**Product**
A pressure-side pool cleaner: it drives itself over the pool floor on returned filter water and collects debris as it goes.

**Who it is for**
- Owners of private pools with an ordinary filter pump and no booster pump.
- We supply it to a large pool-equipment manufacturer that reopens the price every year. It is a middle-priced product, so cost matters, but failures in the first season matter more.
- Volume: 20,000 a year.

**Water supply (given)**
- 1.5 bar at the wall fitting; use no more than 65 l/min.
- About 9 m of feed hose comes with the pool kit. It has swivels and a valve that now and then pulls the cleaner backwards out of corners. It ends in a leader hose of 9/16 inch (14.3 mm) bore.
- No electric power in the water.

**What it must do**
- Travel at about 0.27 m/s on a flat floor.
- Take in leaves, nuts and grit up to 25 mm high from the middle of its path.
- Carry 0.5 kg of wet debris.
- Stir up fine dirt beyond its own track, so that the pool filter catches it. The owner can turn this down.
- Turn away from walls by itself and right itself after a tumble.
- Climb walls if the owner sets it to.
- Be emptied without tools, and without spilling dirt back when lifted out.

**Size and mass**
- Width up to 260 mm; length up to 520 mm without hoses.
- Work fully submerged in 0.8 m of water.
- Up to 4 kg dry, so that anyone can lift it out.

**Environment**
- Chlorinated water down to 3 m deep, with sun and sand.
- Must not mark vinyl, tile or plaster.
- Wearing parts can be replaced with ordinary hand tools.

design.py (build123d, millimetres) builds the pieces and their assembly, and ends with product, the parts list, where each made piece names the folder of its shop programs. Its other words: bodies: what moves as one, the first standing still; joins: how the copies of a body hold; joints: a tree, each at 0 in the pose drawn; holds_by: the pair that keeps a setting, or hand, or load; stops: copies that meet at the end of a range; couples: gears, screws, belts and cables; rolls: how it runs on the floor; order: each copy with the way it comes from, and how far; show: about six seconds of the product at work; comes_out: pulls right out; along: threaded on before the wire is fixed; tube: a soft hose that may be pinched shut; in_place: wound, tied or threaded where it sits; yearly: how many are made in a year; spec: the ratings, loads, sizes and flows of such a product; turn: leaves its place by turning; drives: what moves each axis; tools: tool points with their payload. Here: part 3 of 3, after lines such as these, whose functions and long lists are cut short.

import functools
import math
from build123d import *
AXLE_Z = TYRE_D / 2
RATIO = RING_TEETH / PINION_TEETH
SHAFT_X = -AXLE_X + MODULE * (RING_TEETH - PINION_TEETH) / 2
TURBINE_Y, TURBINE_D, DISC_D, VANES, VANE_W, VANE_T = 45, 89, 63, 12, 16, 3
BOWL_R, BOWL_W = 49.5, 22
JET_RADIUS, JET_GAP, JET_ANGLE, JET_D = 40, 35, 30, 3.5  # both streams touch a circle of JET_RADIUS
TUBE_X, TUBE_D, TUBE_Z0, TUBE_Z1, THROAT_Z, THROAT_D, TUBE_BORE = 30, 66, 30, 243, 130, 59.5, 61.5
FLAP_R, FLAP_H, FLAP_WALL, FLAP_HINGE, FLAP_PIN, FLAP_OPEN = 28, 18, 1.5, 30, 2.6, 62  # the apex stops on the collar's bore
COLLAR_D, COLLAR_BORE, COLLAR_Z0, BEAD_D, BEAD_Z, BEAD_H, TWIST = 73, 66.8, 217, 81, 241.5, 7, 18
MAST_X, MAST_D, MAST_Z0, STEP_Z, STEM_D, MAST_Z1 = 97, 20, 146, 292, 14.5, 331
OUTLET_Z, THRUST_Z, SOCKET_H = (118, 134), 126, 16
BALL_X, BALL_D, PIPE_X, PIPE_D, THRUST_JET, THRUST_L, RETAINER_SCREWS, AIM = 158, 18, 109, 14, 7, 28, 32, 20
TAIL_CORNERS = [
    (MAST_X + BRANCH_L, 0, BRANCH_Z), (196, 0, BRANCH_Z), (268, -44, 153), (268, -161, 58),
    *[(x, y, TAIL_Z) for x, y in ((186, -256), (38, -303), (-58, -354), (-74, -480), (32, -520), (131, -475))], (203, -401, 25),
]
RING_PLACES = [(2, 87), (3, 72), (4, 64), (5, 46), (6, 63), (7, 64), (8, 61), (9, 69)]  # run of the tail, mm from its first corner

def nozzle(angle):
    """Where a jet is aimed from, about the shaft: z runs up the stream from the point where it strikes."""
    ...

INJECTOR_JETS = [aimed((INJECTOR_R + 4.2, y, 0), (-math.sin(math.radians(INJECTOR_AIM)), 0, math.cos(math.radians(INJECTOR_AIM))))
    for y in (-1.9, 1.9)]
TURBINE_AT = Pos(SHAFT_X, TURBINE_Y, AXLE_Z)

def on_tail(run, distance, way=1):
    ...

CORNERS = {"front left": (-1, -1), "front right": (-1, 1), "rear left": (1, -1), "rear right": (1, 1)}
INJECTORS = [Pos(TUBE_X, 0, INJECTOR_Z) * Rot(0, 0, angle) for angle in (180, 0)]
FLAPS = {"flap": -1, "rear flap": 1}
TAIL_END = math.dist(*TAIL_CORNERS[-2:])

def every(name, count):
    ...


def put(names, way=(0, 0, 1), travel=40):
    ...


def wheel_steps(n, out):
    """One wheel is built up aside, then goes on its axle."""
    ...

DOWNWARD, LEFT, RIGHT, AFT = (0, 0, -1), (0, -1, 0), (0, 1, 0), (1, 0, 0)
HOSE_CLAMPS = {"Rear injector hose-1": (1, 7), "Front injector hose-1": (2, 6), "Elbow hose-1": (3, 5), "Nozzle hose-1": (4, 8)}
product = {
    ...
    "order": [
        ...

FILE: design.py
        *[{"put": [hose_name], "in_place": "threaded"} for hose_name in HOSE_CLAMPS],
        {"put": every("Hose clamp", 8), "in_place": "opened"},  # closed bands that ride in on their hoses and are then pinched
        *[step for n, (sx, sy) in enumerate(CORNERS.values(), 1) for step in wheel_steps(n, sy)],
        put("Cover-1", travel=170), put("Hood-1", travel=160), put(every("Cover screw", 4), DOWNWARD, 110), put("Grille-1", (-1, 0, 0), 25),
        put("Lower shell-1", DOWNWARD, 90), put(every("Shell screw", 4), DOWNWARD, 100),
        {"group": "mast", "steps": [{"put": ["Feed mast-1"]}, put("Mast O-ring-1", DOWNWARD, 15), put("Flow screw-1", RIGHT, 20)]},
        put("@mast", travel=110), put("Lug screw-1", LEFT, 20),
        {"group": "float", "steps": [{"put": ["Float front-1"]}, put("Float rear-1", AFT, 20)]}, put("@float", AFT, 70),
        {"group": "tail", "steps": [{"put": ["Tail hose-1"]}, put("Tail clamp-1", (-1, 0, 0), 15),
                                    *[{"put": [name], "along": "Tail hose-1"} for k in range(1, len(RING_PLACES) + 1)
                                        for name in (f"Ring collar-{2 * k - 1}", f"Wear ring-{k}", f"Ring collar-{2 * k}")],
                                    put("Tail tip-1", (Vector(TAIL_CORNERS[-1]) - Vector(TAIL_CORNERS[-2])).normalized(), 20)]},
        put("@tail", AFT, 25),
        {"group": "valve", "steps": [{"put": ["Flap seat-1"]}, *[put(name) for name in every("Debris flap", 2)]]},
        {"group": "collar", "steps": [{"put": ["Bag collar-1"]}, put("@valve", DOWNWARD, 60)]},
        {"group": "bag", "steps": [{"put": ["Left bag panel-1"]}, put("Right bag panel-1", RIGHT), put("Hem strip-1", LEFT),
            put("Hem strip-2", RIGHT), put("Bag ring-1", DOWNWARD), put("@collar", DOWNWARD), put("Bag clip-1", travel=25)]},
        {**put("@bag", travel=50), "turn": {"at": [TUBE_X, 0, 0], "axis": [0, 0, 1], "angle": -TWIST}},
    ],
    "show": [
        {"move": {"thrust jet.tilt": AIM, "tail flow": 720}, "seconds": 1},
        {"move": {name: FLAP_OPEN for name in FLAPS}, "seconds": 0.7},
        {"move": {"turbine": 360 * RATIO * 0.75}, "seconds": 3.6, "steady": True},
        {"move": {name: 0 for name in FLAPS}, "seconds": 0.7},
    ],
    "spec": {
        "grams": 3000,
        "loads": [{"in": name, "bar": 1.5} for name in ("Feed mast-1", "Manifold-1")] + [{"joint": "turbine", "newton_metres": 0.14}],
        "flows": [{"of": "water", "bar": 1.5, "in": [MAST_X, 0, MAST_Z1 - 2], "out": list(out), "bore": bore} for out, bore in (
            *[((TURBINE_AT * nozzle(angle).location * Pos(0, 0, JET_GAP + 1)).position, 3) for angle in (0, JET_ANGLE)],
            *[((at * INJECTOR_JETS[0].location * Pos(0, 0, 3.5)).position, 2) for at in INJECTORS],
            ((SHAFT_X + 6, TURBINE_Y, AXLE_Z - BOWL_R), 3),
            ((BALL_X + THRUST_L - 2, 0, THRUST_Z), 3.5),
            (on_tail(len(TAIL_CORNERS) - 2, TAIL_END).position, 3.5))],
    },
}
